**Kick-off: lowered plankton camera**

Our field crews run survey casts for marine laboratories, and more and more clients want particle and plankton counts against depth. We hire that instrument today and wait weeks for repairs. I want our own: an underwater vision profiler, a camera lowered on a ship's wire that photographs and counts what drifts through a slab of red light. It records by itself and has no propulsion.

**What it must do**
- Work at 6000 m in sea water from -2 to 40 °C, after a proof test at 680 bar. It also waits on deck in air at 35 °C.
- See at least 0.9 litre of water in each picture and measure particles from 0.5 mm, while sinking at 1 m/s.
- Run 10 hours on a charge at 28.8 V, drawing 15 W on average. Crews charge it and read it out without opening it.

**Handling**
- 30 kg in air, so that two people can carry it.
- It travels in a case with 1350 x 560 x 520 mm clear inside, cables fitted and lifting line folded away.
- Somebody will lean on the end of a light: allow 200 N. Somebody will also lift the whole thing by whatever stands at its top: allow 330 N.

**What it must fit**
- One ship's wire, joined with 8 mm shackles.
- Our deck leads: wet-mate micro circular connectors on 7/16-20 UNF threads, with 8 ways for data, 5 for power and 2 for the analogue output to a host probe.

**Making it**
We need five a year. Our own small machine shop builds and repairs them. There is no money for moulds or dies, and we have no qualified welder. Aim for 40,000 euros each, bought parts and shop hours included.

The designer's answer:

**Sixty megapascals and a litre of water**

At 6000 m the sea presses with 1028 × 9.81 × 6000 = 60.5 MPa, and the proof test with 68 MPa. That settles most of the housing. The picture settles the rest of the layout.

I aim for a field of 220 x 176 mm in a slab 26 mm thick: 1.01 litres. With 1280 pixels along the long side, a pixel covers 0.17 mm, so a 0.5 mm particle spans about three. In a flash of 100 microseconds at 1 m/s it moves 0.1 mm, less than a pixel.

The camera looks straight down from an upright housing, and the slab lies level below it, so on the way down it meets water that the housing hasn't stirred. A camera looking sideways would have the housing beside its sample. One light would leave the far side of the field dimmer, so I use two, facing each other 368 mm apart. Between their glasses 273 mm are free, which clears the field.

**The main housing**

The tube is 83.5 mm in the bore and 599 mm long. Outside it is 114 mm at its ends and in the saddles, and turned down to 100 mm between them, over 447 mm in all. Its weakest full rings are these waists. There the stress is 1.732 × 60.5 × 100² / (100² - 83.5²) = 346 MPa, and 389 MPa in the proof test. Titanium grade 2 yields at 275 MPa, so it fails. High-strength steel would hold, but this tube would weigh 13.7 kg. Grade 5 yields at 828 MPa and weighs 7.7 kg. Tube and caps are all grade 5. At five a year the tube comes from deep-bored bar, honed right through, turned to its waists and ground on the 114 mm lands, with no hole in its side.

Each step between waist and land has a round corner of 6 mm. In the proof test the waist carries 68 × 100² / (100² - 83.5²) = 225 MPa lengthways, and I estimate 50 more from bending at the step. Even if the corner doubled that to 550, it would combine with 381 MPa round the tube and the water's own 68 to about 420 MPa, against 828, since all three are compression.

Both caps use the same seals: two O-rings of size 236 with back-up rings, on a spigot of 88.65 mm. The shoulder lands on the tube's end, so the six M5 screws carry no sea load.

The window is sapphire, 60 mm across and 20 mm thick, over a 40 mm opening. It seals on its rim and stands on a laminate washer. The sea pushes it with 60.5 × 2827 = 171 kN, which is 133 MPa on average on the washer's narrower face, and an estimated 180 at the worst spot. The laminate bears 345 MPa.

**Lights that survive**

A titanium lamp with a flat window over a 26 mm slit looks tidy. But 20 mm plate glass would see 0.75 × 60.5 × (26/20)² = 77 MPa in tension, far too much for glass, and a sapphire strip 250 mm long would eat the budget. A round glass tube is squeezed instead: 95 mm outside with a 9 mm wall, it sees 2 × 60.5 × 95² / (95² - 77²) = 353 MPa of compression. It can also be bought as tube, with only its ends and seal bores to grind. Each end stands on a laminate washer that bears about 203 MPa on average, and an estimated 280 near its inner edge.

Three M6 titanium rods, screwed into an acetal collar behind the base cap, hold each glass between its caps. As glass shortens under pressure, each rod pulls through disc springs, at 1640 N on deck. A push of 200 N on the tip gives 200 × 0.386 = 77 N m at the base seat, and the light's own weight adds about 7. The seat starts to open at 4920 N × 20 mm = 98 N m. One rod lies on the outer side, the other two above and below the beam, so none shades it.

Inside, 42 red LEDs stand in a row behind a linear Fresnel lens and a slit of 250 x 26 mm. Each light turns 4 degrees either way on a 24 mm pilot in the frame. Four M6 bolts in curved slots lock it. A motor would add a seal at 6000 m for a job done once in a tank.

**A frame without welds**

With no welder, the frame is bolted: two laser-cut spine plates 4.76 mm thick, two cross rods, two rectangular bars and one arched yoke 9.53 mm thick, all titanium grade 2. Flat cut parts also suit the price.

Two U-bolts draw the housing into acetal saddles, and acetal liners keep them off the tube. A steel ball in each saddle sits in a shallow dimple of the tube and fixes its height and turn. Disc springs under the nuts keep the clamps tight when tube and saddles shrink at depth.

The 200 N push has a lever of 428 mm to the yoke, so 86 N m before the light's own weight. I estimate 216 MPa at the yoke's worst spot, against 275, and 1.3 degrees of twist that springs back. Both need a test.

**Camera, battery and heat**

Everything electrical in the housing hangs from the top cap on two aluminium rails. The alternative, fixing the camera to the window cap, would mean unplugging it at every opening. Here the top cap comes out with chassis and camera fully wired. A baffle of 39.8 mm centres the lens in the 40 mm opening. A dowel lets the top cap on one way only, so the picture keeps its angle to the slits.

The camera gives off 8 W. Soft pads press two aluminium shoes on the bore, and I estimate 1.6 W/K through to the sea: 5 K of rise, so 45 °C in water at 40. The camera is rated to 50. On deck in still air it would pass that after some hours, so the control board powers it only during a cast or on command, and cuts it off at 48 °C.

The pack holds 28.8 V × 6 Ah = 173 Wh. A shorting plug in the power port switches the instrument on, so no switch goes through the hull.

**Cables and the top end**

Connectors, pressure sensor, relief valve and lifting eye share the top cap, under a guard ring on three posts. The eye stands 26 mm behind the axis, near the centre of mass, so the instrument hangs nearly upright. The lights' cable loops over the guard on a 35 mm radius, 3.5 times its diameter, and runs behind the housing to a moulded splice tied between the spine plates. That bend is tight and needs the cable supplier's word.

**Building and opening it**

Pressure parts are turned and milled from bar, plates laser-cut, plastic parts machined or cut from sheet; nothing that we make needs a mould.

1. Window end: washer, seals, window, cushion, retainer.
2. Top end: fittings, then rails, boards, battery and camera. The camera is focused on the open chassis.
3. Close the tube and add hood and guard.
4. Build each light from base cap to tip.
5. Bolt up the frame, hang the lights, clamp in the housing, fit the harness, and aim the beams.

To service the housing, the crew unplugs the lights' cable, cuts its tie at the guard post and frees the thin safety rope that runs from the eye to the spine. Then the guard and the top cap come off, and the rest stays together. Jack screws in the guard posts' threads lift the cap out of its seals.

**Against the brief**

- 6000 m and 680 bar: to be tested. The plain rings and the window's seat have margin. The weak spots in the proof test are the washers under the glass, at an estimated 325 MPa of the 345 they bear, and the tube's end, where the cap screws' holes raise the stress to an estimated 630 MPa. Before a glass is put at risk, the washers' load has to be worked out with their 0.05 mm dish 0.01 mm too deep or too shallow, as its tolerance allows.
- 0.9 litre and 0.5 mm at 1 m/s: 1.01 litres, and 0.1 mm of movement in a flash, on paper; to be tested in a tank.
- 10 hours: 173 / 15 = 11.5 hours with a full pack; to be tested at -2 °C, where it must still give 150 Wh, or the pack has to grow.
- Water to 40 °C: 45 °C at the camera, to be tested. Deck at 35 °C: met only with the cut-off, so no long runs on deck.
- 30 kg: 29.4 kg on paper, to be weighed, since 0.6 kg is little to spare on an estimate. With the tube 114 mm outside from end to end it would be 34 kg. The bore has to suit the chassis and the shoes, so the metal comes off the outside: the waists save 0.785 × (11.4² - 10²) × 44.7 × 4.43 = 4660 g, less some 70 g that stay in their round corners. In return the tube takes longer to grind and to measure.
- Case: met. About 1195 mm to the top of the cable loop, 493 wide, 455 deep, in 1350 x 560 x 520, with the line folded beside the housing.
- 200 N on a light: to be tested. On paper the glass stays shut, 84 against 98 N m, but only with the rods' full pull, and the acetal collars that hold them can creep. A seventh less pull opens the seat, so that creep must be calculated before release. The yoke's stress is an estimate too.
- 330 N at the top: to be pull-tested at 330 N, which covers the instrument's 29.4 × 9.81 = 288 N. Cut from the spine's 4.76 mm plate, the guard ring would see 265 MPa against 275, and 10 MPa is too little margin for a load that can fall on somebody's feet. So it is 6.35 mm thick, and stays under 265 × (4.76/6.35)² = 149 MPa for some 30 g more.
- Shackles, connectors and closed charging: met, with 8 mm shackles, 8, 5 and 2 ways on 7/16-20 UNF, and the charger on the power port.
- Closed read-out: not shown at 35 °C. It needs the camera on, and a full 64 GB at 100 Mbit/s takes at least 64 × 8 / 0.1 = 5120 s. How far the camera warms in that time is still to be worked out.
- No moulds, dies or welding: met, with cut, machined and bent parts, bolted together.
- Our own shop: open for the tube. The shop must say whether it can hone and grind 599 mm, or that work has to be bought in.
- 40,000 euros: not costed. Glass tubes for the lights, flat-cut frame parts, bar stock and one seal size for both main caps serve it, but quotes and shop hours have yet to be added up.

design.py (build123d, millimetres) builds the pieces and their assembly, and ends with product, the parts list, where each made piece names the folder of its shop programs. Its other words: bodies: what moves as one, the first standing still; joins: how the copies of a body hold; joints: a tree, each at 0 in the pose drawn; holds_by: the pair that keeps a setting, or hand, or load; stops: copies that meet at the end of a range; cables: drawn only; order: each copy with the way it comes from, and how far; show: about six seconds of the product at work; stands: false if it is held, hung or bolted down; mounted: what a wall, door or bench holds; yearly: how many are made in a year; spec: the ratings, loads, sizes and flows of such a product; tolerances: datums, sizes and fits that matter, by piece. Part 1 of 3:

FILE: design.py
"""Underwater vision profiler: a lowered camera that counts particles and plankton in a slab of red light."""

import math
from functools import cache
from typing import NamedTuple

from build123d import *


# ---- Layout: z up the housing, x from light to light, the spine and yoke at +y
LIGHT_X, LIGHT_Z = 184, 62
TUBE_Z = 430  # lower end of the pressure tube
BAND_ZS = (717, 840)
AIM = 4  # roll of each light either way, degrees
LINE_Z = 1410  # shackle under the swivel of the ship's wire
LOWERING = 6_000_000  # line paid out at the rated depth

# ---- Threads: pitch and clearance hole by major diameter
UNF_7_16, G_1_4, C_MOUNT, FILTER_M27 = 11.11, 13.16, 25.4, 27
PITCH = {3: 0.5, 4: 0.7, 5: 0.8, 6: 1, 8: 1.25, 10: 1.5, UNF_7_16: 1.27, G_1_4: 1.337}
CLEAR = {3: 3.4, 4: 4.5, 5: 5.5, 6: 6.6, 8: 9}
HEAD_BORE = {3: 6.5, 4: 7.6, 5: 9.2}
DOWEL_D, DOWEL_L, DOWEL_SLIP = 4, 12, 4.1
EDGE = 0.5  # broken edge

# ---- Pressure tube and the spigots of its caps
TUBE_D, TUBE_L = 114, 599
WAIST_D, WAIST_R, END_LAND, LAND_PAST = 100, 6, 45, 3  # waists between the lands at the tube's ends and in the saddles
# The tube is of Ti-6Al-4V, honed right through, turned to its waists and ground on its lands. It is rated to 6000 m, and proof-tested to 680 bar.
TUBE_BORE = 83.5  # H9
LEAST_WALLS = {"waists": 8.1, "saddle lands": 15.1, "band seats": 14.5, "dimples": 13.4, "seal lands": 12.5}  # measured on every tube
SEAL_D, SEAL_L = 88.7, 29  # H8 land of the AS4716 gland for O-rings and PTFE back-up rings of size 236
LEAD_L, LEAD_R = 3, 0.8  # 15 degree lead-in of a seal
RECESS_W, RECESS_DEPTH = 8.5, 0.5  # seats of the band liners
CAP_BOLT_R, CAP_BOLTS, CAP_BOLT_START = 51, 6, 30
KEY_ANGLE, KEY_DEPTH, KEY_SLIP = 60, 8, 4.3  # a dowel in the tube's end clocks the top cap, and with it camera and eye
SPIGOT_D, SPIGOT_L = 88.65, 27  # f7
GROOVE_D, GROOVE_W, GROOVE_ZS, GROOVE_R = 82.6, 5.6, (7.5, 17), 0.5
# Every spigot meets its shoulder in a round relief. At 6000 m no relief or groove of a cap sees over 530 MPa, and the top cap's ports see 365.
ROOT_R, ROOT_D = 3, 84.2
MAIN_RING, BACKUP_T, BACKUP_PLAY, BACKUP_GAP = (82.14, 3.53), 1.4, 0.05, 0.25

# ---- Top cap and what stands on it. All fittings stand outside the circle that the eye sweeps as it is screwed in.
TOP_T = 18
EYE_AT = (0, 26)  # off the axis, toward the centre of mass
SENSOR_AT = (0, -11)
RELIEF_AT, RELIEF_TAP, RELIEF_BORE = (0, -34), 12, 5
PORTS = {"lights": (-31, 8), "analogue": (-25, -21), "data": (25, -21), "power": (31, 8)}
CHASSIS_BOLTS = [(-14, -28), (14, -28), (-18, 24), (18, 24)]  # they fit one way only
AIR_WAY_W, AIR_WAY_DEPTH = 6.35, 3  # grooves that lead gas to the relief valve, and air away from the window
GLAND_D, GLAND_DEPTH, VENT_RING = 14, 1.35, (9.25, 1.78)  # seat of O-ring AS568-012
VENT_BORE, VENT_TAP = 4, 17
NECK_BORE, NECK_DEPTH, NECK_PLAY = 9.5, 3, 0.05  # the plug's neck shuts the gap behind its O-ring
VENT_THREAD, VENT_L, VENT_NECK, VENT_RELIEF = 8, 14.5, 2.5, 2.5
VENT_COLLAR_D, VENT_COLLAR_T, VENT_AF, VENT_HEAD = 17, 3.5, 13, 7.5
POST_D, POST_L, POST_STUD, POST_RELIEF, POSTS, POST_R = 7.938, 63, 9, 2, 3, 52.6
GUARD_D, GUARD_BORE, GUARD_T = 118, 92, 6.35

# ---- Window end
NOSE_T, JACK_THREAD = 24, 12  # flange of the window cap, and the threads that take the hood's screws or jack screws
WINDOW_D, WINDOW_T, APERTURE = 60, 20, 40
# Two O-rings 59 x 2.5 seal on the window's rim, each in a gland of its own with a back-up ring behind it.
# The pocket is H8; its mouth closes in by 0.07 a side in the proof test. The window presses on its seat washer with 180 MPa at most.
POCKET_D, POCKET_DEPTH, POCKET_CORNER, SEAT_T = 60.25, 23.7, 1.2, 2
RIM_GROOVE_D, RIM_GROOVE_W, RIM_GROOVE_DEPTHS, WINDOW_RING = 64, 5, (5, 12.5), (59, 2.5)
CUSHION_T, CUSHION_PLAY, CUSHION_RIM, CUSHION_NOTCHES = 1.5, 0.4, 2.5, 6
RETAINER_D, RETAINER_BORE, RETAINER_T, RETAINER_BEVEL, RETAINER_BOLT_R = 88, 50, 5, 3.5, 38
HOOD_D, HOOD_L, HOOD_FLOOR, HOOD_BORE, HOOD_MOUTH, HOOD_EDGE = 130, 50, 9, TUBE_D + 0.5, 62, 2
HOOD_LIP, HOOD_RELIEF = 3.5, 89  # room for the retainer
GALLERY_D, AIR_WAY_ANGLE, AIR_HOLE_D = 68, 105, 6  # the air under the window leaves by the cushion's notches, a gallery, three grooves and the hood's side
FUNNEL = 15  # leads the baffle into the aperture
MOUNT_D, MOUNT_T, MOUNT_FLAT = 80, 8, 29
# Two shoes lead the camera's heat into the tube. A soft gap pad presses each on the bore with about 90 N; it floats on two shoulder screws.
SHOE_W, SHOE_L, SHOE_BELOW, SHOE_LEAD, SHOE_BOLT_Y, SHOE_FLOAT = 44.45, 68, 4, 1, 6.5, 0.5
GAP_PAD_W, GAP_PAD_L, GAP_PAD_T, GAP_PAD_FITTED = 42, 54, 3, 2.4
BAFFLE_L, BAFFLE_BORE, BAFFLE_STOP, BAFFLE_T, BAFFLE_PILOT, BAFFLE_EDGE = 34.5, 34, 26, 1.5, 3, 1
BAFFLE_FLANGE_D, BAFFLE_FLANGE_T, BAFFLE_BOLT_R = 55, 3, 23.5
FINGER_D, FINGER_DROP = 19, 14  # openings in the baffle for the lens's iris and focus rings
CAMERA_W, CAMERA_L, CAMERA_BOLTS = 55, 110, 44
CAMERA_SOCKETS = {"power": (12, 16), "storage": (12, 0), "network": (-12, -16)}
LENS_D, LENS_L, FILTER_L = 29.5, 35, 5

# ---- Chassis: two rails, three discs and the camera's mount. It hangs from the top cap, and comes out with it, fully wired
DISC_D, TOP_DISC_T, CRADLE_T, FOOT_DISC_T = 82.6, 8, 12, 16
RAIL_W, RAIL_T, RAIL_L, RAIL_Y, RAIL_END_X = 19.05, 7.938, 522, 33, 5
LEAD_HOLE_D, NOTCH_W, NOTCH_R, NOTCH_ANGLE = 12, 10, 35.5, 53
PACK_X, PACK_Y, PACK_L, PACK_END, CELL_D, PACK_LEAD, PACK_Z = 75, 38, 140, 6, 19, (26, 7), 630
PACK_PLAY, PACK_TOP_POCKET, PACK_FOOT_POCKET, PAD_T, PAD_FITTED = 0.3, 4, 8, 6, 4
BOARD_T, STANDOFF = 1.6, 5
MAIN_BOARD_W, MAIN_BOARD_H, MAIN_BOARD_HOLES, MAIN_BOARD_DROP = 74, 85, 56, 74.5  # drop: its middle below the rails' top
TRAY_W, TRAY_H, TRAY_T, TRAY_HOLES, TRAY_DROP = 74, 68, 3.04, 56, 178
SWITCH_SIZE, SWITCH_HOLES = (45, 45), (37, 37)
STORE_SIZE, STORE_HOLES = (54, 64), (46, 56)
CONTROL_PLUGS = {"lights": (-16, 1), "pressure": (-2, 1), "serial": (11, 1), "analogue": (24, 1), "camera": (-21, -1), "supply": (0, -1)}  # place along the edge; upper or lower edge
POWER_PLUGS = {"deck": (8, 1), "battery": (23, -1), "supply": (0, -1), "switch": (-17, -1)}

# ---- Spine, clamps and yoke
PLATE_T, YOKE_T, SPINE_GAP = 4.76, 9.53, 118
SPINE_TOP, SPINE_KNEE, SPINE_FOOT = 850, 695, 125
SPINE_FRONT, SPINE_BACK, SPINE_W, SPINE_SLANT = 40, 85, 37, 16
HEEL_Z, HEEL_RISE, SPINE_CORNER = 236, 14, 3
CROSS_D, CROSS_RODS = 9.525, [(101, 551), (146, 385)]
SADDLE_T, SADDLE_ABOVE, SADDLE_BACK, SADDLE_BOLT_YS, SADDLE_BOLT_DROP = 25, 7, 86, (52, 76), 10.5
WIRE_D = 5.4  # rod on which the M6 threads of U-bolts and tie rods are rolled
BAND_SPLAY, BAND_RUN, BAND_KNEE_R, BAND_END, BAND_THREAD = 10, 42, 12, 107, 22
# A ball in each saddle lies in a round dimple of the tube, and fixes the housing's height and turn.
LOCATOR_D, LOCATOR_IN, LOCATOR_GRIP, DIMPLE_D, DIMPLE_DEPTH = 7.5, 1.5, 0.1, 7.938, 1.6
# Disc springs DIN 2093 A 12.5, in nests that are set alternately. The nuts are drawn up until their stacks have the fitted height.
# Clamps: 660 N a leg, about 1 N m; at the rated depth, where tube and saddles have shrunk by 0.38, 410 N are left.
# Stack and rod give 1.25, of which glass and washers take up 0.8 at the rated depth: 600 N are left.
SPRING_D, SPRING_BORE, SPRING_T, SPRING_FREE = 12.5, 6.2, 0.7, 1
CLAMP_NESTS, CLAMP_NESTED, CLAMP_STACK = 4, 1, 3.1  # nests, discs in each, and fitted height
ROD_NESTS, ROD_NESTED, ROD_STACK = 5, 3, 11
LINER_T, LINER_W, LINER_WRAP = 1.5, 8, 180
CLAMP_BAR_L, CLAMP_BAR_W, CLAMP_BAR_T = 154, 19, 6.35
BAR_H, BAR_T, BAR_ZS, BAR_BOLT_X = 19.05, 15.875, (135, 222), 28
UPPER_ARCH, LOWER_ARCH, ARCH_W = (0, 240), (-27, 150), 30  # centre height and radius of the outer and the inner edge
PAD_R, YOKE_FILLET, WINDOW_FILLET = 55, 20, 8
PAD_BELOW, AIM_SLOT_W = 35, 7
SPLICE_D, SPLICE_L, SPLICE_LEAN, SPLICE_BELOW, SPLICE_NECK, SPLICE_FORK = 52, 165, 11, 85, 12, 9
CABLE_D, CABLE_TIE_Z, ROPE_TIE_Z, POST_TIE_H = 10, 252, 625, 22
TRUNK_BEND_R, TRUNK_DOWN_AT = 35, (-33, 57)  # the harness's loop over the guard ring, and where it comes down outside it

# ---- Lights: local z runs from the yoke to the tip, local x along the beam
GLASS_D, GLASS_L = 95, 364
GLASS_BORE = 77
# The glass stands on a thick laminate washer, whose pad lies just inside its lapped face and is dished by as much as glass and cap turn under load.
# At the rated depth the pad bears 200 MPa in the middle and 280 near its inner edge; the laminate bears 345. The dish is held within 0.01, and runs true within 0.02.
BEARING_T, BEARING_D, BEARING_BORE, BEARING_PAD_D, BEARING_PAD_H, BEARING_DISH = 3, 97, 79, 93.6, 1, 0.05
SEAT_D, SEAT_H, SKIRT_PLAY = 93.8, 1.5, 0.2  # the washer's skirt centres it on the cap's raised seat
BLEEDS, BLEED_W, BLEED_DEPTH = 3, 1.191, 0.4  # grooves under the washer let the sea through to the O-rings, so that it is not pushed inward
FLANGE_T, BASE_FLANGE_D, HAUNCH, HAUNCH_R = 11, 96, 8, 2  # a cone under the collar backs the base cap's flange
TIP_D, TIP_T, EAR_T, EAR_R, EAR_FILLET, SCALLOP_R = 104, 16, 8, 7.5, 6.5, 8
TIP_HOLLOW_D, TIP_HOLLOW_DEPTH, HOLLOW_R = 56, 12, 2
PLUG_D, PLUG_L, PLUG_ROOT_D = 76.5, 23, 72.8  # spigots in the glass, whose bore closes in by 0.19 a side at the rated depth
# Behind each O-ring AS568-150, a back-up ring as deep as the gland centres the glass and shuts the gap round the spigot.
PLUG_GROOVE_D, PLUG_GROOVE_W, PLUG_GROOVE_ZS, LIGHT_RING = 72.7, 5, (7.5, 14.5), (72.69, 2.62)
BOSS_D, BOSS_L, WIRE_BORE = 64, 30.5, 8
SPOT_FACE_D, SPOT_FACE_Y = 23, 28  # seat of the connector's face O-ring, cut with its thread in one set-up
LEAD_ROOM_D, LEAD_ROOM_DEPTH, LEAD_ROOM_DRILL = 40, 29, 25  # takes the slack of the connector's leads
PILOT_D, PILOT_L, PILOT_PLAY, AIM_BOLT_R = 24, 4, 0.3, 23
COLLAR_D, COLLAR_T, COLLAR_PLAY, COLLAR_PORT, COLLAR_EDGE, COLLAR_SCREW_R = 124, 30, 0.3, 23, 2, 44
GRIP_W, GRIP_DEPTH = 24, 8  # slot across the port, for the fingers on the locking sleeve
ROD_D, ROD_R, ROD_L, ROD_THREAD, ROD_IN = 6, 55, 437, 40, 28
JACK_GAP = 2  # the nuts that push a tip cap off stand clear of its ears, as the sea shortens the glass
BEAD, BEAD_Z = (5, 2.5), 70
END_DISC_D, END_DISC_T, END_DISC_RECESS, END_DISC_BOLT = 75, 9, 2, 26
SHROUD_D, SHROUD_WALL, SHROUD_PLAY = 60.325, 2, 0.3
CARRIER_L, CARRIER_W, CARRIER_BACK, CARRIER_FRONT, CARRIER_WEB = 308, 43, -9, 20, 5
CARRIER_BOLT_V, CARRIER_END_U = 18, 6
TROUGH_L, TROUGH_W, TROUGH_R, WIRE_SLOT_L, WIRE_SLOT_W = 296, 27, 6.5, 19, 14
FLUTE_L, FLUTE_W, FLUTE_DEPTH = 272, 9.525, 6  # lighten the carrier's sides, between its rows of threads
BUSH_D, BUSH_PLAY, BUSH_BORE, BUSH_L = 7, 0.1, 5, 6  # lines the lead's hole in the carrier
FRESNEL_L, FRESNEL_W, FRESNEL_T, FRESNEL_PLAY = 307.4, 29, 2, 0.2
MASK_L, MASK_T, SLIT_L, SLIT_W, MASK_PITCH = 298, 1.21, 250, 26, 90
LED_BOARD_L, LED_BOARD_W, LEDS, LED_STRING, LED_PITCH = 254, 25, 42, 7, 5.4
LED_BOARD_HOLES = [(-94.5, -8), (-94.5, 8), (-18.9, 8), (18.9, -8), (94.5, -8), (94.5, 8)]  # each amid a string
DRIVER_L, DRIVER_W, DRIVER_HOLES, DRIVER_Z, DRIVER_PLUGS = 110, 44, 80, -55, {"supply": 6, "leds": -6}

# ---- Bought fittings
EYE_THREAD, EYE_L, EYE_COLLAR, EYE_OUTER, EYE_INNER = 10, 17, 25, 45, 25  # DIN 580 M10
SHACKLE_D, SHACKLE_JAW, SHACKLE_LEG = 8, 16, 24
BULKHEAD_D, BULKHEAD_H, BULKHEAD_AF, BULKHEAD_HEX, BULKHEAD_TAIL = 15.5, 24, 16, 6, 12.7  # wet-mate micro circular series
CONTACT_D, CONTACT_L, MATE_L, BOOT_L, SLEEVE_D, SLEEVE_L = 1.6, 8, 14, 18, 21, 34
WAYS = {"lights": 3, "analogue": 2, "data": 8, "power": 5}  # no plug fits another port, and the live side has the sockets
CONTACT_R = {2: 2, 3: 2.8, 5: 3.6, 8: 4.4}
RELIEF_D, RELIEF_COLLAR, RELIEF_AF, RELIEF_HEX, RELIEF_H, RELIEF_TAIL = 17, 3, 14, 6, 11, 9.5
SHOULDER_D, SHOULDER_L, SHOULDER_THREAD, SHOULDER_NECK, SHOULDER_HEAD, SHOULDER_HEAD_T = 4, 6, 7, 1.5, 7, 3  # shoulder screw M3

# ---- Sizes that follow
TUBE_TOP = TUBE_Z + TUBE_L
DECK_Z = TUBE_TOP + TOP_T
NOSE_Z = TUBE_Z - NOSE_T
RAIL_TOP = TUBE_TOP - SPIGOT_L - TOP_DISC_T
CAMERA_Z = RAIL_TOP - RAIL_L
MOUNT_Z = CAMERA_Z - MOUNT_T
SHOE_BACK = CAMERA_W / 2 + GAP_PAD_FITTED
MID_DISC_Z = PACK_Z + PACK_L - PACK_TOP_POCKET
FOOT_DISC_Z = PACK_Z - PAD_FITTED + PACK_FOOT_POCKET - FOOT_DISC_T
MID_SCREW_H, FOOT_SCREW_H = (CRADLE_T + PACK_TOP_POCKET) / 2, (FOOT_DISC_T - PACK_FOOT_POCKET) / 2
CRADLE_SCREW_ZS = (MID_DISC_Z + MID_SCREW_H, FOOT_DISC_Z + FOOT_SCREW_H)
SEAT_Z = GLASS_L / 2 + BEARING_T  # from a light's middle to each cap's seat
YOKE_Y = SEAT_Z + FLANGE_T + BOSS_L
PORT_Z = -FLANGE_T - COLLAR_T / 2
CARRIER_Z = -SEAT_Z + PLUG_L + END_DISC_T - END_DISC_RECESS + CARRIER_L / 2
WEB_U = CARRIER_BACK + CARRIER_WEB
WIRE_SLOT_X = (WIRE_SLOT_L - TROUGH_L) / 2 + 1
SHROUD_L, SHROUD_GAP = CARRIER_L - 3 * SHROUD_PLAY, CARRIER_W + 2 * SHROUD_PLAY
SLOPE = math.tan(math.radians(SPINE_SLANT))
SPLAY = math.radians(BAND_SPLAY)
LINER_R = TUBE_D / 2 - RECESS_DEPTH
BAND_R = LINER_R + LINER_T + WIRE_D / 2
LEG_X = BAND_R * math.cos(SPLAY) + BAND_RUN * math.sin(SPLAY) + BAND_KNEE_R * (1 - math.cos(SPLAY))
LEG_Y = (BAND_KNEE_R - BAND_R) * math.sin(SPLAY) + BAND_RUN * math.cos(SPLAY)
SHACKLE_Z = DECK_Z + (EYE_OUTER + EYE_INNER - SHACKLE_D) / 2

UP, DOWN, RIGHT, LEFT, BACK, FRONT = (0, 0, 1), (0, 0, -1), (1, 0, 0), (-1, 0, 0), (0, 1, 0), (0, -1, 0)
ON, UNDER = (Align.CENTER, Align.CENTER, Align.MIN), (Align.CENTER, Align.CENTER, Align.MAX)
SIDES = (-1, 1)


# ======== Patterns and holes

def circle_of(radius, count, start=0):
    turns = [math.radians(start + k * 360 / count) for k in range(count)]
    return [(radius * math.cos(t), radius * math.sin(t)) for t in turns]


def corners(width, height):
    return [(i * width / 2, j * height / 2) for i in SIDES for j in SIDES]


def level(points, z):
    return [(x, y, z) for x, y in points]


class Bore(NamedTuple):
    """A hole from a point on a face, along a direction into the piece."""
    at: tuple
    along: tuple
    d: float
    depth: float
    end: str = "point"  # point, flat or through
    tap: float = 0
    tap_depth: float = 0
    reamed: bool = False
    sink: float = 0


def drilled(points, along, d, depth, end="through", **more):
    return [Bore(p, along, d, depth, end, **more) for p in points]


def tapped(points, along, size, depth, through=0):
    """Threads of that depth, drilled three pitches further, or right through a wall."""
    core = round(size - PITCH[size] + 0.04, 1)
    return drilled(points, along, core, through or round(depth + 3 * PITCH[size], 1), "through" if through else "point", tap=size, tap_depth=depth)


def counterbored(points, along, size, head, wall):
    return drilled(points, along, CLEAR[size], wall) + drilled(points, along, HEAD_BORE[size], head, "flat")


def vent_port(at, wall):
    seats = drilled([at], DOWN, GLAND_D, GLAND_DEPTH, "flat") + drilled([at], DOWN, NECK_BORE, NECK_DEPTH, "flat")
    return seats + tapped([at], DOWN, VENT_THREAD, VENT_TAP) + drilled([at], DOWN, VENT_BORE, wall)


def cut_holes(holes):
    for hole in holes:
        with Locations(Plane(hole.at, z_dir=hole.along)):
            Cylinder(hole.d / 2, hole.depth, align=ON, mode=Mode.SUBTRACT)
            if hole.tap:
                Cylinder(hole.tap / 2, hole.tap_depth, align=ON, mode=Mode.SUBTRACT)
            if hole.sink:
                Cone(hole.sink / 2, hole.d / 2, (hole.sink - hole.d) / 2, align=ON, mode=Mode.SUBTRACT)
            if hole.end == "point":
                with Locations((0, 0, hole.depth)):
                    Cone(hole.d / 2, 0, 0.3 * hole.d, align=ON, mode=Mode.SUBTRACT)


def half_section(points):
    """The outline of a turned piece, as (radius, z); a third number rounds that corner."""
    with BuildSketch(Plane.XZ) as section:
        Polygon(*[p[:2] for p in points], align=None)
        for r, z, rounding in (p for p in points if len(p) == 3):
            fillet(section.vertices().sort_by_distance((r, z, 0))[0], rounding)
    return section.sketch


def cut_grooves(root_d, width, starts, corner=0):
    for z in starts:
        r, rounding = root_d / 2, (corner,) if corner else ()
        revolve(half_section([(r, z, *rounding), (r + 10, z), (r + 10, z + width), (r, z + width, *rounding)]), Axis.Z, mode=Mode.SUBTRACT)


def cut_root_relief(root_d, way):
    """A round groove where a spigot, which points that way along z, meets its shoulder at z = 0."""
    with BuildSketch(Plane.XZ) as groove:
        with Locations((root_d / 2 + 2 * ROOT_R, way * ROOT_R)):
            SlotOverall(4 * ROOT_R, 2 * ROOT_R)
    revolve(groove.sketch, Axis.Z, mode=Mode.SUBTRACT)


def lead_in(d, length):
    return [(d / 2, length - LEAD_L), (d / 2 - LEAD_R, length)]


def spigot(d, length, root_d):
    """From the shoulder at z = 0 to the lead-in at the spigot's end. The root relief is cut out of the slope at its foot, and so runs into the shoulder without a step."""
    return [(root_d / 2 + ROOT_R, 0), (d / 2, EDGE), *lead_in(d, length)]


def cut_air_ways(z, way, start, directions, width=AIR_WAY_W, depth=AIR_WAY_DEPTH):
    """Grooves in the face at z, into the piece along way, that run outward from a radius."""
    with BuildSketch(Plane.XY.offset(z)) as grooves:
        for x, y in directions:
            with PolarLocations(start + TUBE_D / 4, 1, math.degrees(math.atan2(y, x))):
                SlotCenterToCenter(TUBE_D / 2, width)
    extrude(grooves.sketch, depth, dir=way, mode=Mode.SUBTRACT)


def ring_outline(outer, inner):
    with BuildSketch() as outline:
        Circle(outer / 2)
        Circle(inner / 2, mode=Mode.SUBTRACT)
    return outline.sketch


CAP_BOLTS_AT = circle_of(CAP_BOLT_R, CAP_BOLTS, CAP_BOLT_START)
KEY_AT = circle_of(CAP_BOLT_R, 1, KEY_ANGLE)
POSTS_AT = circle_of(POST_R, POSTS)
RETAINER_BOLTS_AT = circle_of(RETAINER_BOLT_R, CAP_BOLTS)
AIR_WAYS = circle_of(1, POSTS, AIR_WAY_ANGLE)
BAFFLE_BOLTS_AT = circle_of(BAFFLE_BOLT_R, 3, 90)
LOCATOR_ZS = [z - SADDLE_BOLT_DROP for z in BAND_ZS]
RAIL_ENDS_AT = corners(2 * RAIL_END_X, 2 * RAIL_Y)
RODS_AT = circle_of(ROD_R, 3, 180)
AIM_BOLTS_AT = circle_of(AIM_BOLT_R, 4, 45)
DISC_BOLTS_AT = [(0, s * END_DISC_BOLT) for s in SIDES]
CARRIER_ENDS_AT = [(CARRIER_END_U, s * CARRIER_BOLT_V) for s in SIDES]
MASK_BOLTS_AT = corners(MASK_PITCH, 2 * CARRIER_BOLT_V) + corners(3 * MASK_PITCH, 2 * CARRIER_BOLT_V)
DRIVER_BOLTS_AT = corners(DRIVER_HOLES, 2 * CARRIER_BOLT_V)
MAIN_BOARD_BOLTS_AT = corners(2 * RAIL_Y, MAIN_BOARD_HOLES)
TRAY_BOLTS_AT = corners(2 * RAIL_Y, TRAY_HOLES)
SADDLE_BOLTS_AT = [(y, z - SADDLE_BOLT_DROP) for z in BAND_ZS for y in SADDLE_BOLT_YS]
SPINE_BOLTS_AT = SADDLE_BOLTS_AT + CROSS_RODS + [(YOKE_Y - BAR_T / 2, z) for z in BAR_ZS]
YOKE_BOLTS_AT = [(s * BAR_BOLT_X, z) for z in BAR_ZS for s in SIDES]


# ======== Main housing

TUBE_MOUTH = [(SEAL_D / 2 + LEAD_R, 0), (SEAL_D / 2, LEAD_L), (SEAL_D / 2, SEAL_L), (TUBE_BORE / 2, SEAL_L + (SEAL_D - TUBE_BORE) / 2)]
TUBE_RECESSES = [z - TUBE_Z - RECESS_W / 2 for z in BAND_ZS]
SADDLE_TOPS = [z - TUBE_Z + SADDLE_ABOVE for z in BAND_ZS]
LANDS = [(0, END_LAND), *[(z - SADDLE_T - LAND_PAST, z + LAND_PAST) for z in SADDLE_TOPS], (TUBE_L - END_LAND, TUBE_L)]
TUBE_HOLES = (
    tapped(level(CAP_BOLTS_AT, 0), UP, 5, 15) + tapped(level(CAP_BOLTS_AT, TUBE_L), DOWN, 5, 15)
    + drilled(level(KEY_AT, TUBE_L), DOWN, DOWEL_D, KEY_DEPTH, "point", reamed=True))
DIMPLES_AT = [(0, TUBE_D / 2, z - TUBE_Z) for z in LOCATOR_ZS]


def make_pressure_tube():
    r = TUBE_D / 2
    outside = [(r - EDGE, TUBE_L), (r, TUBE_L - EDGE), (r, EDGE), (r - EDGE, 0)]
    with BuildPart() as tube:
        revolve(half_section(TUBE_MOUTH + [(x, TUBE_L - z) for x, z in TUBE_MOUTH[::-1]] + outside), Axis.Z)
        cut_grooves(2 * LINER_R, RECESS_W, TUBE_RECESSES)
        for below, above in zip(LANDS, LANDS[1:]):
            cut_grooves(WAIST_D, above[0] - below[1], [below[1]], WAIST_R)
        with Locations(*[(x, y - DIMPLE_DEPTH + DIMPLE_D / 2, z) for x, y, z in DIMPLES_AT]):
            Sphere(DIMPLE_D / 2, mode=Mode.SUBTRACT)
        cut_holes(TUBE_HOLES)
    return tube.part


# The top cap's shoulder lies at z = 0, and its spigot points down.
TOP_WALL = TOP_T + SPIGOT_L
TOP_CAP_HOLES = (
    drilled(level(CAP_BOLTS_AT, TOP_T), DOWN, CLEAR[5], TOP_T)
    + drilled(level(KEY_AT, TOP_T), DOWN, KEY_SLIP, TOP_T)
    + tapped(level(POSTS_AT, TOP_T), DOWN, 5, JACK_THREAD, through=JACK_THREAD)  # for the guard's posts, or for jack screws
    + drilled(level(POSTS_AT, 0), UP, CLEAR[5], TOP_T - JACK_THREAD, "point")
    + tapped(level(PORTS.values(), TOP_T), DOWN, UNF_7_16, 16, through=TOP_WALL)  # 7/16-20 UNF connector ports
    + tapped(level([SENSOR_AT], TOP_T), DOWN, G_1_4, 15, through=TOP_WALL)  # G1/4 pressure port
    + tapped(level([EYE_AT], TOP_T), DOWN, EYE_THREAD, 19.5)
    + tapped(level([RELIEF_AT], TOP_T), DOWN, UNF_7_16, RELIEF_TAP)  # 7/16-20 UNF port of the relief valve
    + drilled(level([RELIEF_AT], TOP_T), DOWN, RELIEF_BORE, TOP_WALL)
    + tapped(level(CHASSIS_BOLTS, -SPIGOT_L), UP, 4, 10))


def make_top_cap():
    r = TUBE_D / 2
    flange = [(0, TOP_T), (r - 2 * EDGE, TOP_T), (r, TOP_T - 2 * EDGE), (r, EDGE), (r - EDGE, 0)]
    with BuildPart() as cap:
        revolve(half_section(flange + [(x, -z) for x, z in spigot(SPIGOT_D, SPIGOT_L, ROOT_D)] + [(0, -SPIGOT_L)]), Axis.Z)
        cut_root_relief(ROOT_D, -1)
        cut_grooves(GROOVE_D, GROOVE_W, [-z - GROOVE_W for z in GROOVE_ZS], GROOVE_R)
        cut_air_ways(-SPIGOT_L, UP, math.hypot(*RELIEF_AT), [RELIEF_AT])
        cut_holes(TOP_CAP_HOLES)
    return cap.part


SEAT_BORE = APERTURE + 2 * EDGE
WINDOW_POCKET = [(r, depth - NOSE_T, *rounding) for r, depth, *rounding in (
    (GALLERY_D / 2, 0), (GALLERY_D / 2, AIR_WAY_DEPTH), (POCKET_D / 2 + EDGE, AIR_WAY_DEPTH), (POCKET_D / 2, AIR_WAY_DEPTH + EDGE),
    (POCKET_D / 2, POCKET_DEPTH, POCKET_CORNER), (SEAT_BORE / 2, POCKET_DEPTH), (APERTURE / 2, POCKET_DEPTH + EDGE))]
RIM_GROOVE_ZS = [depth - NOSE_T for depth in RIM_GROOVE_DEPTHS]
INNER_MOUTH = [(APERTURE / 2 + FUNNEL, SPIGOT_L), (APERTURE / 2, SPIGOT_L - FUNNEL)]
WINDOW_CAP_HOLES = (
    drilled(level(CAP_BOLTS_AT, -NOSE_T), UP, CLEAR[5], NOSE_T)
    + tapped(level(POSTS_AT, -NOSE_T), UP, 5, JACK_THREAD, through=JACK_THREAD)
    + drilled(level(POSTS_AT, 0), DOWN, CLEAR[5], NOSE_T - JACK_THREAD, "point")
    + tapped(level(RETAINER_BOLTS_AT, -NOSE_T), UP, 4, 9))


def make_window_cap():
    r = TUBE_D / 2
    flange = [(r - EDGE, -NOSE_T), (r, EDGE - NOSE_T), (r, -EDGE), (r - EDGE, 0)]
    with BuildPart() as cap:
        revolve(half_section(flange + spigot(SPIGOT_D, SPIGOT_L, ROOT_D) + INNER_MOUTH + WINDOW_POCKET[::-1]), Axis.Z)
        cut_root_relief(ROOT_D, 1)
        cut_grooves(GROOVE_D, GROOVE_W, GROOVE_ZS, GROOVE_R)
        with Locations(*[(0, 0, z) for z in RIM_GROOVE_ZS]):
            Cylinder(RIM_GROOVE_D / 2, RIM_GROOVE_W, align=ON, mode=Mode.SUBTRACT)
        cut_air_ways(-NOSE_T, UP, WINDOW_D / 2, AIR_WAYS)
        cut_holes(WINDOW_CAP_HOLES)
    return cap.part


# The washer's chamfer clears the pocket's round corner.
SEAT_WASHER_RIM = [(WINDOW_D / 2 - POCKET_CORNER, SEAT_T), (WINDOW_D / 2, SEAT_T - POCKET_CORNER), (WINDOW_D / 2, 0)]


def make_seat_washer():
    with BuildPart() as washer:
        revolve(half_section(SEAT_WASHER_RIM + [(SEAT_BORE / 2, 0), (SEAT_BORE / 2, SEAT_T)]), Axis.Z)
    return washer.part


def window_cushion_outline():
    outer = GALLERY_D - CUSHION_PLAY
    with BuildSketch() as outline:
        add(ring_outline(outer, RETAINER_BORE))
        with PolarLocations(outer / 2 - CUSHION_RIM, CUSHION_NOTCHES):
            RectangleRounded(outer - RETAINER_BORE, AIR_WAY_W, 1, align=(Align.MAX, Align.CENTER), mode=Mode.SUBTRACT)
    return outline.sketch


def make_window_cushion():
    with BuildPart() as cushion:
        extrude(window_cushion_outline(), CUSHION_T)
    return cushion.part


RETAINER_HOLES = drilled(level(RETAINER_BOLTS_AT, 0), UP, CLEAR[4], RETAINER_T, sink=9)


def make_window_retainer():
    r, bore = RETAINER_D / 2, RETAINER_BORE / 2
    with BuildPart() as retainer:
        revolve(half_section([(bore + RETAINER_BEVEL, 0), (r - EDGE, 0), (r, EDGE), (r, RETAINER_T), (bore, RETAINER_T), (bore, RETAINER_BEVEL)]), Axis.Z)
        cut_holes(RETAINER_HOLES)
    return retainer.part


HOOD_SCREW_SEAT = 5.2
HOOD_HOLES = drilled(level(CAP_BOLTS_AT, 0), UP, HEAD_BORE[5], HOOD_FLOOR) + counterbored(level(POSTS_AT, 0), UP, 5, HOOD_SCREW_SEAT, HOOD_FLOOR)
AIR_HOLES = [Bore((x * HOOD_D / 2, y * HOOD_D / 2, HOOD_FLOOR + AIR_WAY_DEPTH / 2), (-x, -y, 0), AIR_HOLE_D, (HOOD_D - HOOD_BORE) / 2 + 1) for x, y in AIR_WAYS]


def make_hood():
    r, bore, mouth = HOOD_D / 2, HOOD_BORE / 2, HOOD_MOUTH / 2
    outside = [(r - HOOD_EDGE, 0), (r, HOOD_EDGE), (r, HOOD_L - HOOD_EDGE), (r - HOOD_EDGE, HOOD_L)]
    inside = [(bore + EDGE, HOOD_L), (bore, HOOD_L - EDGE), (bore, HOOD_FLOOR), (HOOD_RELIEF / 2, HOOD_FLOOR), (HOOD_RELIEF / 2, HOOD_LIP),
              (mouth, HOOD_LIP), (mouth, HOOD_EDGE), (mouth + HOOD_EDGE, 0)]
    with BuildPart() as hood:
        revolve(half_section(outside + inside), Axis.Z)
        cut_holes(HOOD_HOLES + AIR_HOLES)
    return hood.part


def stud(size, length, relief, neck=0, neck_d=0):
    """A threaded end below z = 0, from its tip up to the shoulder."""
    r, root = size / 2, size / 2 - 0.75 * PITCH[size]
    top = [(root, -neck), (neck_d / 2, -neck), (neck_d / 2, 0)] if neck else [(root, 0)]
    return [(0, -length), (root, -length), (r, r - root - length), (r, -neck - relief), (root, -neck - relief)] + top


def vent_hexagon():
    with BuildSketch(Plane.XY.offset(VENT_COLLAR_T)) as outline:
        RegularPolygon(VENT_AF / 2, 6, major_radius=False)
    return outline.sketch


def make_vent_plug():
    collar = [(VENT_COLLAR_D / 2, 0), (VENT_COLLAR_D / 2, VENT_COLLAR_T), (0, VENT_COLLAR_T)]
    with BuildPart() as plug:
        revolve(half_section(stud(VENT_THREAD, VENT_L, VENT_RELIEF, VENT_NECK, NECK_BORE - NECK_PLAY) + collar), Axis.Z)
        extrude(vent_hexagon(), VENT_HEAD - VENT_COLLAR_T)
    return plug.part


POST_HOLES = tapped([(0, 0, POST_L)], DOWN, 5, 10) + drilled([(POST_D / 2, 0, POST_L / 2)], LEFT, 3, POST_D)  # cross hole for a tommy bar


def make_guard_post():
    with BuildPart() as post:
        revolve(half_section(stud(5, POST_STUD, POST_RELIEF) + [(POST_D / 2, 0), (POST_D / 2, POST_L), (0, POST_L)]), Axis.Z)
        cut_holes(POST_HOLES)
    return post.part


def guard_ring_outline():
    with BuildSketch() as outline:
        add(ring_outline(GUARD_D, GUARD_BORE))
        with Locations(*POSTS_AT):
            Circle(CLEAR[5] / 2, mode=Mode.SUBTRACT)
    return outline.sketch


def make_guard_ring():
    with BuildPart() as ring:
        extrude(guard_ring_outline(), GUARD_T)
    return ring.part


# ======== Camera mount and chassis

M3_SEAT, M4_SEAT = 3.2, 4.2
BAFFLE_D = APERTURE - 0.2  # centres the camera in the window cap, and is free to slide there
MOUNT_BORE = BAFFLE_D + 0.1
MOUNT_HOLES = (
    counterbored(level(RAIL_ENDS_AT, 0), UP, 4, M4_SEAT, MOUNT_T)
    + counterbored(level(corners(CAMERA_BOLTS, CAMERA_BOLTS), 0), UP, 3, M3_SEAT, MOUNT_T)
    + tapped(level(BAFFLE_BOLTS_AT, 0), UP, 3, MOUNT_T, through=MOUNT_T))
MOUNT_SIDE_HOLES = [hole for s in SIDES for hole in tapped([(s * MOUNT_FLAT, t * SHOE_BOLT_Y, MOUNT_T / 2) for t in SIDES], (-s, 0, 0), 3, SHOULDER_THREAD + 1, through=MOUNT_FLAT / 2)]


def make_camera_mount():
    with BuildPart() as mount:
        extrude(ring_outline(MOUNT_D, MOUNT_BORE), MOUNT_T)
        chamfer(mount.edges().filter_by(GeomType.CIRCLE), EDGE)
        Box(2 * MOUNT_FLAT, MOUNT_D, MOUNT_T, align=ON, mode=Mode.INTERSECT)
        cut_holes(MOUNT_HOLES + MOUNT_SIDE_HOLES)
    return mount.part


# The shoe lies on the +x side of the tube's axis, with a lead-in at each end.
SHOE_FACE = [(TUBE_BORE / 2 - SHOE_LEAD, 0), (TUBE_BORE / 2, LEAD_L), (TUBE_BORE / 2, SHOE_L - LEAD_L), (TUBE_BORE / 2 - SHOE_LEAD, SHOE_L)]
SHOE_BOLTS_AT = [(TUBE_BORE / 2, s * SHOE_BOLT_Y, SHOE_BELOW + MOUNT_T / 2) for s in SIDES]
SHOE_HOLES = (
    drilled(SHOE_BOLTS_AT, LEFT, CLEAR[SHOULDER_D], TUBE_BORE / 2 - SHOE_BACK)
    + drilled(SHOE_BOLTS_AT, LEFT, SHOULDER_HEAD + 1, TUBE_BORE / 2 - MOUNT_FLAT - SHOULDER_L + SHOE_FLOAT, "flat"))


def make_heat_shoe():
    with BuildPart() as shoe:
        with BuildSketch():
            with Locations((SHOE_BACK, 0)):
                Rectangle(TUBE_BORE / 2, SHOE_W, align=(Align.MIN, Align.CENTER))
        extrude(amount=SHOE_L)
        revolve(Rot(0, 0, -90) * half_section([(0, 0), *SHOE_FACE, (0, SHOE_L)]), Axis.Z, 180, mode=Mode.INTERSECT)
        cut_holes(SHOE_HOLES)
    return shoe.part


# The baffle's flange lies against the mount at z = 0, and its stop points down.
BAFFLE_NOSE = [(BAFFLE_D / 2 - BAFFLE_EDGE, -BAFFLE_L), (BAFFLE_D / 2, BAFFLE_EDGE - BAFFLE_L), (BAFFLE_D / 2, -BAFFLE_FLANGE_T), (BAFFLE_FLANGE_D / 2, -BAFFLE_FLANGE_T)]
BAFFLE_BACK = [(BAFFLE_D / 2 - EDGE, BAFFLE_PILOT), (BAFFLE_D / 2, BAFFLE_PILOT - EDGE), (BAFFLE_D / 2, 0), (BAFFLE_FLANGE_D / 2, 0)]
BAFFLE_ROOM = [(BAFFLE_BORE / 2, BAFFLE_PILOT), (BAFFLE_BORE / 2, BAFFLE_T - BAFFLE_L), (BAFFLE_STOP / 2, BAFFLE_T - BAFFLE_L), (BAFFLE_STOP / 2, -BAFFLE_L)]
BAFFLE_HOLES = (
    drilled(level(BAFFLE_BOLTS_AT, 0), DOWN, CLEAR[3], BAFFLE_FLANGE_T)
    + drilled([(BAFFLE_D / 2, 0, -FINGER_DROP)], LEFT, FINGER_D, BAFFLE_D))


def make_lens_baffle():
    with BuildPart() as baffle:
        revolve(half_section(BAFFLE_NOSE + BAFFLE_BACK[::-1] + BAFFLE_ROOM), Axis.Z)
        cut_holes(BAFFLE_HOLES)
    return baffle.part


RAIL_BOARD_ZS = [RAIL_L - MAIN_BOARD_DROP + s * MAIN_BOARD_HOLES / 2 for s in SIDES]
RAIL_TRAY_ZS = [RAIL_L - TRAY_DROP + s * TRAY_HOLES / 2 for s in SIDES]
RAIL_HOLES = (
    tapped([(s * RAIL_END_X, 0, 0) for s in SIDES], UP, 4, 10)
    + tapped([(s * RAIL_END_X, 0, RAIL_L) for s in SIDES], DOWN, 4, 10)
    + tapped([(RAIL_W / 2, 0, z) for z in RAIL_BOARD_ZS + RAIL_TRAY_ZS], LEFT, 3, 7.5, through=RAIL_W)
    + tapped([(-RAIL_W / 2, 0, z) for z in RAIL_BOARD_ZS + RAIL_TRAY_ZS], RIGHT, 3, 7.5, through=RAIL_W / 2)
    + drilled([(0, RAIL_T / 2, z - CAMERA_Z) for z in CRADLE_SCREW_ZS], FRONT, CLEAR[3], RAIL_T))


def make_chassis_rail():
    with BuildPart() as rail:
        Box(RAIL_W, RAIL_T, RAIL_L, align=ON)
        cut_holes(RAIL_HOLES)
    return rail.part


def chassis_disc_section(thickness):
    r = DISC_D / 2
    return half_section([(0, 0), (r - EDGE, 0), (r, EDGE), (r, thickness - EDGE), (r - EDGE, thickness), (0, thickness)])


TOP_DISC_HOLES = (
    counterbored(level(RAIL_ENDS_AT, TOP_DISC_T), DOWN, 4, M4_SEAT, TOP_DISC_T)
    + drilled(level(CHASSIS_BOLTS, TOP_DISC_T), DOWN, CLEAR[4], TOP_DISC_T)
    + drilled(level([*PORTS.values(), SENSOR_AT], TOP_DISC_T), DOWN, LEAD_HOLE_D, TOP_DISC_T))


def make_top_disc():
    with BuildPart() as disc:
        revolve(chassis_disc_section(TOP_DISC_T), Axis.Z)
        cut_holes(TOP_DISC_HOLES)
    return disc.part


NOTCH_ANGLES = (NOTCH_ANGLE, 180 - NOTCH_ANGLE, 180 + NOTCH_ANGLE, -NOTCH_ANGLE)
POCKET_X, POCKET_Y, POCKET_R = PACK_X + 2 * PACK_PLAY, PACK_Y + 2 * PACK_PLAY, CELL_D / 2 + PACK_PLAY
RAIL_SLOT_W, RAIL_SLOT_Y, RAIL_SLOT_R = 26, RAIL_Y - RAIL_T / 2, 3.4


def cable_notches():
    with BuildSketch() as notches:
        for angle in NOTCH_ANGLES:
            with PolarLocations(NOTCH_R + NOTCH_W, 1, angle):
                SlotCenterToCenter(2 * NOTCH_W, NOTCH_W)
    return notches.sketch


def rail_slots():
    with BuildSketch() as slots:
        with Locations(*[(0, s * (RAIL_SLOT_Y + RAIL_W / 2)) for s in SIDES]):
            RectangleRounded(RAIL_SLOT_W, RAIL_W, RAIL_SLOT_R)
    return slots.sketch


def pack_pocket(z):
    with BuildSketch(Plane.XY.offset(z)) as pocket:
        RectangleRounded(POCKET_X, POCKET_Y, POCKET_R)
    return pocket.sketch


def cradle_threads(z):
    return [hole for s in SIDES for hole in tapped([(0, s * RAIL_SLOT_Y, z)], (0, -s, 0), 3, 9)]


MID_DISC_HOLES = drilled(level([PACK_LEAD], CRADLE_T), DOWN, LEAD_HOLE_D, CRADLE_T) + cradle_threads(MID_SCREW_H)


def make_middle_disc():
    with BuildPart() as disc:
        revolve(chassis_disc_section(CRADLE_T), Axis.Z)
        extrude(pack_pocket(0), PACK_TOP_POCKET, mode=Mode.SUBTRACT)
        extrude(cable_notches(), CRADLE_T, mode=Mode.SUBTRACT)
        extrude(rail_slots(), CRADLE_T, mode=Mode.SUBTRACT)
        cut_holes(MID_DISC_HOLES)
    return disc.part


FOOT_DISC_HOLES = cradle_threads(FOOT_SCREW_H)


def make_foot_disc():
    with BuildPart() as disc:
        revolve(chassis_disc_section(FOOT_DISC_T), Axis.Z)
        extrude(pack_pocket(FOOT_DISC_T - PACK_FOOT_POCKET), PACK_FOOT_POCKET, mode=Mode.SUBTRACT)
        extrude(cable_notches(), FOOT_DISC_T, mode=Mode.SUBTRACT)
        extrude(rail_slots(), FOOT_DISC_T, mode=Mode.SUBTRACT)
        cut_holes(FOOT_DISC_HOLES)
    return disc.part


def battery_pad_outline():
    with BuildSketch() as outline:
        RectangleRounded(PACK_X, PACK_Y, CELL_D / 2)
    return outline.sketch


def make_battery_pad():
    with BuildPart() as pad:
        extrude(battery_pad_outline(), PAD_T)
    return pad.part


def plate_outline(width, height, holes, d, corner=2):
    with BuildSketch() as outline:
        RectangleRounded(width, height, corner)
        with Locations(*holes):
            Circle(d / 2, mode=Mode.SUBTRACT)
    return outline.sketch


TRAY_THREADS = tapped(level(corners(*SWITCH_HOLES) + corners(*STORE_HOLES), TRAY_T), DOWN, 3, TRAY_T, through=TRAY_T)


def module_tray_outline():
    return plate_outline(TRAY_W, TRAY_H, TRAY_BOLTS_AT, CLEAR[3])


def make_module_tray():
    with BuildPart() as tray:
        extrude(module_tray_outline(), TRAY_T)
        cut_holes(TRAY_THREADS)
    return tray.part


BOARD_HOLE, BOARD_CORNER = 3.2, 2


def bare_board(width, height, holes):
    with BuildPart() as board:
        extrude(plate_outline(width, height, holes, BOARD_HOLE, BOARD_CORNER), BOARD_T)
    return board.part


def make_control_board():
    return bare_board(MAIN_BOARD_W, MAIN_BOARD_H, MAIN_BOARD_BOLTS_AT)


def make_power_board():
    return bare_board(MAIN_BOARD_W, MAIN_BOARD_H, MAIN_BOARD_BOLTS_AT)


def make_led_board():
    return bare_board(LED_BOARD_L, LED_BOARD_W, LED_BOARD_HOLES)


def make_flash_driver_board():
    return bare_board(DRIVER_L, DRIVER_W, DRIVER_BOLTS_AT)


# ======== Spine, clamps and yoke

def spine_front(z):
    return SPINE_FRONT + (SPINE_KNEE - z) * SLOPE


SPINE_ACROSS = SPINE_W / math.cos(math.radians(SPINE_SLANT))

def spine_plate_outline():
    """Drawn with the product's y and z as its x and y."""
    back_knee = SPINE_KNEE - (SPINE_BACK - SPINE_FRONT - SPINE_ACROSS) / SLOPE
    heel = HEEL_Z + HEEL_RISE
    with BuildSketch() as outline:
        Polygon((SPINE_FRONT, SPINE_TOP), (SPINE_FRONT, SPINE_KNEE), (spine_front(SPINE_FOOT), SPINE_FOOT), (YOKE_Y, SPINE_FOOT), (YOKE_Y, HEEL_Z),
                (spine_front(heel) + SPINE_ACROSS, heel), (SPINE_BACK, back_knee), (SPINE_BACK, SPINE_TOP), align=None)
        fillet(outline.vertices(), SPINE_CORNER)
        with Locations(*SPINE_BOLTS_AT):
            Circle(CLEAR[6] / 2, mode=Mode.SUBTRACT)
    return outline.sketch


def make_spine_plate():
    with BuildPart() as plate:
        extrude(spine_plate_outline(), PLATE_T)
    return plate.part


YOKE_DOWELS = drilled([(0, z, YOKE_T) for z in BAR_ZS], DOWN, DOWEL_SLIP, 4.5, "point")  # blind, so that the dowels are shut in
AIM_SLOT = AIM - math.degrees((AIM_SLOT_W - 6) / 2 / AIM_BOLT_R)  # the bolts meet the slots' ends at the end of the aim


def yoke_outline():
    """Drawn with the product's x and z as its x and y."""
    pads = [(s * LIGHT_X, LIGHT_Z) for s in SIDES]
    (upper_z, upper_r), (lower_z, lower_r) = UPPER_ARCH, LOWER_ARCH
    with BuildSketch() as outline:
        for centre, outer in ((upper_z, upper_r), (lower_z, lower_r + ARCH_W)):
            with Locations((0, centre)):
                add(ring_outline(2 * outer, 2 * (outer - ARCH_W)))
        with Locations((0, LIGHT_Z - ARCH_W / 2)):
            Rectangle(3 * upper_r, 2 * upper_r, align=(Align.CENTER, Align.MAX), mode=Mode.SUBTRACT)
        with Locations(*pads):
            Circle(PAD_R)
        fillet(outline.face().inner_wires()[0].vertices().filter_by(lambda v: abs(v.X) < LIGHT_X and v.Y < upper_r - 2 * ARCH_W), WINDOW_FILLET)
        fillet(outline.face().outer_wire().vertices().filter_by(lambda v: v.Y > LIGHT_Z + PAD_R / 2), YOKE_FILLET)
        with Locations((0, LIGHT_Z - PAD_BELOW)):
            Rectangle(3 * upper_r, PAD_R, align=(Align.CENTER, Align.MAX), mode=Mode.SUBTRACT)
        fillet(outline.vertices().group_by(Axis.Y)[0], WINDOW_FILLET)
        with Locations(*YOKE_BOLTS_AT):
            Circle(CLEAR[8] / 2, mode=Mode.SUBTRACT)
        with Locations(*pads):
            Circle((PILOT_D + PILOT_PLAY) / 2, mode=Mode.SUBTRACT)
            with PolarLocations(0, len(AIM_BOLTS_AT), 45):
                SlotArc(Edge.make_circle(AIM_BOLT_R, start_angle=-AIM_SLOT, end_angle=AIM_SLOT), AIM_SLOT_W, mode=Mode.SUBTRACT)
    return outline.sketch


def make_yoke():
    with BuildPart() as yoke:
        extrude(yoke_outline(), YOKE_T)
        cut_holes(YOKE_DOWELS)
    return yoke.part


def end_threads(y=0, z=0):
    """M6 in both ends of a piece that lies along x between the spine plates."""
    return [hole for s in SIDES for hole in tapped([(s * SPINE_GAP / 2, y, z)], (-s, 0, 0), 6, 17)]


BAR_HOLES = (
    end_threads()
    + tapped([(s * BAR_BOLT_X, BAR_T / 2, 0) for s in SIDES], FRONT, 8, BAR_T, through=BAR_T)
    + drilled([(0, BAR_T / 2, 0)], FRONT, DOWEL_D, 9, "point", reamed=True))


def make_yoke_bar():
    with BuildPart() as bar:
        Box(SPINE_GAP, BAR_T, BAR_H)
        cut_holes(BAR_HOLES)
    return bar.part


CROSS_HOLES = end_threads()


def make_cross_rod():
    with BuildPart() as rod:
        Cylinder(CROSS_D / 2, SPINE_GAP, rotation=(0, 90, 0))
        cut_holes(CROSS_HOLES)
    return rod.part


SADDLE_HOLES = [hole for y in SADDLE_BOLT_YS for hole in end_threads(y, -SADDLE_BOLT_DROP)]
# The ball lies on the cone that the drill's point leaves.
LOCATOR_Y, LOCATOR_BORE = TUBE_D / 2 - LOCATOR_IN + LOCATOR_D / 2, LOCATOR_D - LOCATOR_GRIP
LOCATOR_FLOOR = LOCATOR_Y + LOCATOR_D / 2 / math.sin(math.radians(59)) - 0.3 * LOCATOR_BORE
SADDLE_HOLES += drilled([(0, TUBE_D / 2 - EDGE, -SADDLE_BOLT_DROP)], BACK, LOCATOR_BORE, LOCATOR_FLOOR - TUBE_D / 2 + EDGE, "point")


def saddle_outline():
    with BuildSketch(Plane.XY.offset(SADDLE_ABOVE - SADDLE_T)) as outline:
        with Locations((0, (SPINE_FRONT + SADDLE_BACK) / 2)):
            RectangleRounded(SPINE_GAP, SADDLE_BACK - SPINE_FRONT, 1)
        Circle(TUBE_D / 2, mode=Mode.SUBTRACT)
    return outline.sketch


def make_saddle():
    with BuildPart() as saddle:
        extrude(saddle_outline(), SADDLE_T)
        cut_holes(SADDLE_HOLES)
    return saddle.part


def make_u_bolt():
    leave = (BAND_R * math.cos(SPLAY), -BAND_R * math.sin(SPLAY))
    knee = (leave[0] + BAND_RUN * math.sin(SPLAY), leave[1] + BAND_RUN * math.cos(SPLAY))
    with BuildPart() as bolt:
        with BuildLine():
            for s in SIDES:
                Line((s * LEG_X, BAND_END), (s * LEG_X, LEG_Y))
                RadiusArc((s * LEG_X, LEG_Y), (s * knee[0], knee[1]), s * BAND_KNEE_R)
                Line((s * knee[0], knee[1]), (s * leave[0], leave[1]))
            ThreePointArc((-leave[0], leave[1]), (0, -BAND_R), leave)
        with BuildSketch(Plane((LEG_X, BAND_END, 0), z_dir=FRONT)):
            Circle(WIRE_D / 2)
        sweep()
        with Locations(*[Plane((s * LEG_X, BAND_END, 0), z_dir=FRONT) for s in SIDES]):
            Cylinder(ROD_D / 2, BAND_THREAD, align=ON)
    return bolt.part


def make_band_liner():
    r = LINER_R
    with BuildPart() as liner:
        revolve(half_section([(r, -LINER_W / 2), (r + LINER_T, -LINER_W / 2), (r + LINER_T, LINER_W / 2), (r, LINER_W / 2)]), Axis.Z, LINER_WRAP)
    return liner.part


def clamp_bar_outline():
    return plate_outline(CLAMP_BAR_L, CLAMP_BAR_W, [(s * LEG_X, 0) for s in SIDES], CLEAR[6], SPINE_CORNER)


def make_clamp_bar():
    with BuildPart() as bar:
        extrude(clamp_bar_outline(), CLAMP_BAR_T)
    return bar.part


# ======== Lights. Each cap's seat for the glass lies at z = 0.

BOSS_Z = -FLANGE_T - BOSS_L
LEAD_WAY = [Bore((0, 0, PLUG_L), DOWN, WIRE_BORE, PLUG_L - PORT_Z), Bore((0, 0, PLUG_L), DOWN, LEAD_ROOM_DRILL, LEAD_ROOM_DEPTH + 1)]
SPOT_FACE = Bore((0, BOSS_D / 2 + HAUNCH, PORT_Z), FRONT, SPOT_FACE_D, BOSS_D / 2 + HAUNCH - SPOT_FACE_Y, "flat")
BASE_CAP_HOLES = (
    tapped(level(AIM_BOLTS_AT, BOSS_Z), UP, 6, 12.5)
    + tapped(level(DISC_BOLTS_AT, PLUG_L), DOWN, 4, 10.5)
    + drilled([(0, SPOT_FACE_Y, PORT_Z)], FRONT, 9.9, SPOT_FACE_Y + 3, "point", tap=UNF_7_16, tap_depth=15)  # 7/16-20 UNF connector port
    + tapped([(0, -BOSS_D / 2, PORT_Z)], BACK, 5, 10))
BASE_CAP_REAR = [
    (PILOT_D / 2 - EDGE, BOSS_Z - PILOT_L), (PILOT_D / 2, BOSS_Z - PILOT_L + EDGE), (PILOT_D / 2, BOSS_Z), (BOSS_D / 2 - EDGE, BOSS_Z), (BOSS_D / 2, BOSS_Z + EDGE),
    (BOSS_D / 2, -FLANGE_T - HAUNCH, HAUNCH_R), (BOSS_D / 2 + HAUNCH, -FLANGE_T, HAUNCH_R), (BASE_FLANGE_D / 2, -FLANGE_T), (BASE_FLANGE_D / 2, -SEAT_H)]
GLASS_SEAT = [(SEAT_D / 2, -SEAT_H), (SEAT_D / 2, 0), *spigot(PLUG_D, PLUG_L, PLUG_ROOT_D)]


def hollow(d, depth):
    """A room in the end of a light's spigot, from its mouth to its floor."""
    return [(d / 2, PLUG_L), (d / 2, PLUG_L - depth, HOLLOW_R), (0, PLUG_L - depth)]


def make_light_base_cap():
    with BuildPart() as cap:
        revolve(half_section([(0, BOSS_Z - PILOT_L)] + BASE_CAP_REAR + GLASS_SEAT + hollow(LEAD_ROOM_D, LEAD_ROOM_DEPTH)), Axis.Z)
        cut_root_relief(PLUG_ROOT_D, 1)
        cut_grooves(PLUG_GROOVE_D, PLUG_GROOVE_W, PLUG_GROOVE_ZS, GROOVE_R)
        cut_holes(LEAD_WAY + [SPOT_FACE] + BASE_CAP_HOLES)
    return cap.part


TIP_CAP_HOLES = drilled(level(RODS_AT, EAR_T), DOWN, CLEAR[6], EAR_T - SEAT_H) + vent_port((0, 0, TIP_T), TIP_T + PLUG_L - TIP_HOLLOW_DEPTH)
TIP_CAP_FRONT = [(r, -z, *rounding) for r, z, *rounding in GLASS_SEAT + hollow(TIP_HOLLOW_D, TIP_HOLLOW_DEPTH)]


def tip_ears_outline():
    with BuildSketch(Plane.XY.offset(SEAT_H)) as outline:
        Circle(TIP_D / 2)
        with Locations(*RODS_AT):
            Circle(EAR_R)
        fillet(outline.vertices().filter_by(lambda v: min(math.dist((v.X, v.Y), rod) for rod in RODS_AT) < 2 * EAR_R and math.hypot(v.X, v.Y) < TIP_D / 2 + 0.01), EAR_FILLET)
    return outline.sketch


def tip_face_outline():
    """Scalloped above the ears, where the rods' springs stand."""
    with BuildSketch(Plane.XY.offset(EAR_T)) as outline:
        Circle(TIP_D / 2)
        with Locations(*RODS_AT):
            Circle(SCALLOP_R, mode=Mode.SUBTRACT)
    return outline.sketch


def make_light_tip_cap():
    with BuildPart() as cap:
        extrude(tip_ears_outline(), EAR_T - SEAT_H)
        extrude(tip_face_outline(), TIP_T - EAR_T)
        revolve(half_section([(0, SEAT_H)] + TIP_CAP_FRONT), Axis.Z)
        cut_root_relief(PLUG_ROOT_D, -1)
        cut_grooves(PLUG_GROOVE_D, PLUG_GROOVE_W, [-z - PLUG_GROOVE_W for z in PLUG_GROOVE_ZS], GROOVE_R)
        cut_holes(TIP_CAP_HOLES)
    return cap.part


# The collar is the same from both faces: turned over, it serves the other light.
COLLAR_BORE, COLLAR_MOUTH = BOSS_D + COLLAR_PLAY, HAUNCH + 1  # its mouths clear the base cap's cone
COLLAR_WALL = (COLLAR_D - COLLAR_BORE) / 2
COLLAR_HOLES = (
    tapped(level(RODS_AT, COLLAR_T / 2), DOWN, ROD_D, COLLAR_T, through=COLLAR_T)
    + drilled([(0, COLLAR_D / 2, 0)], FRONT, COLLAR_PORT, COLLAR_WALL + 3)
    + counterbored([(0, -COLLAR_D / 2, 0)], BACK, 5, COLLAR_D / 2 - COLLAR_SCREW_R, COLLAR_WALL + 1))
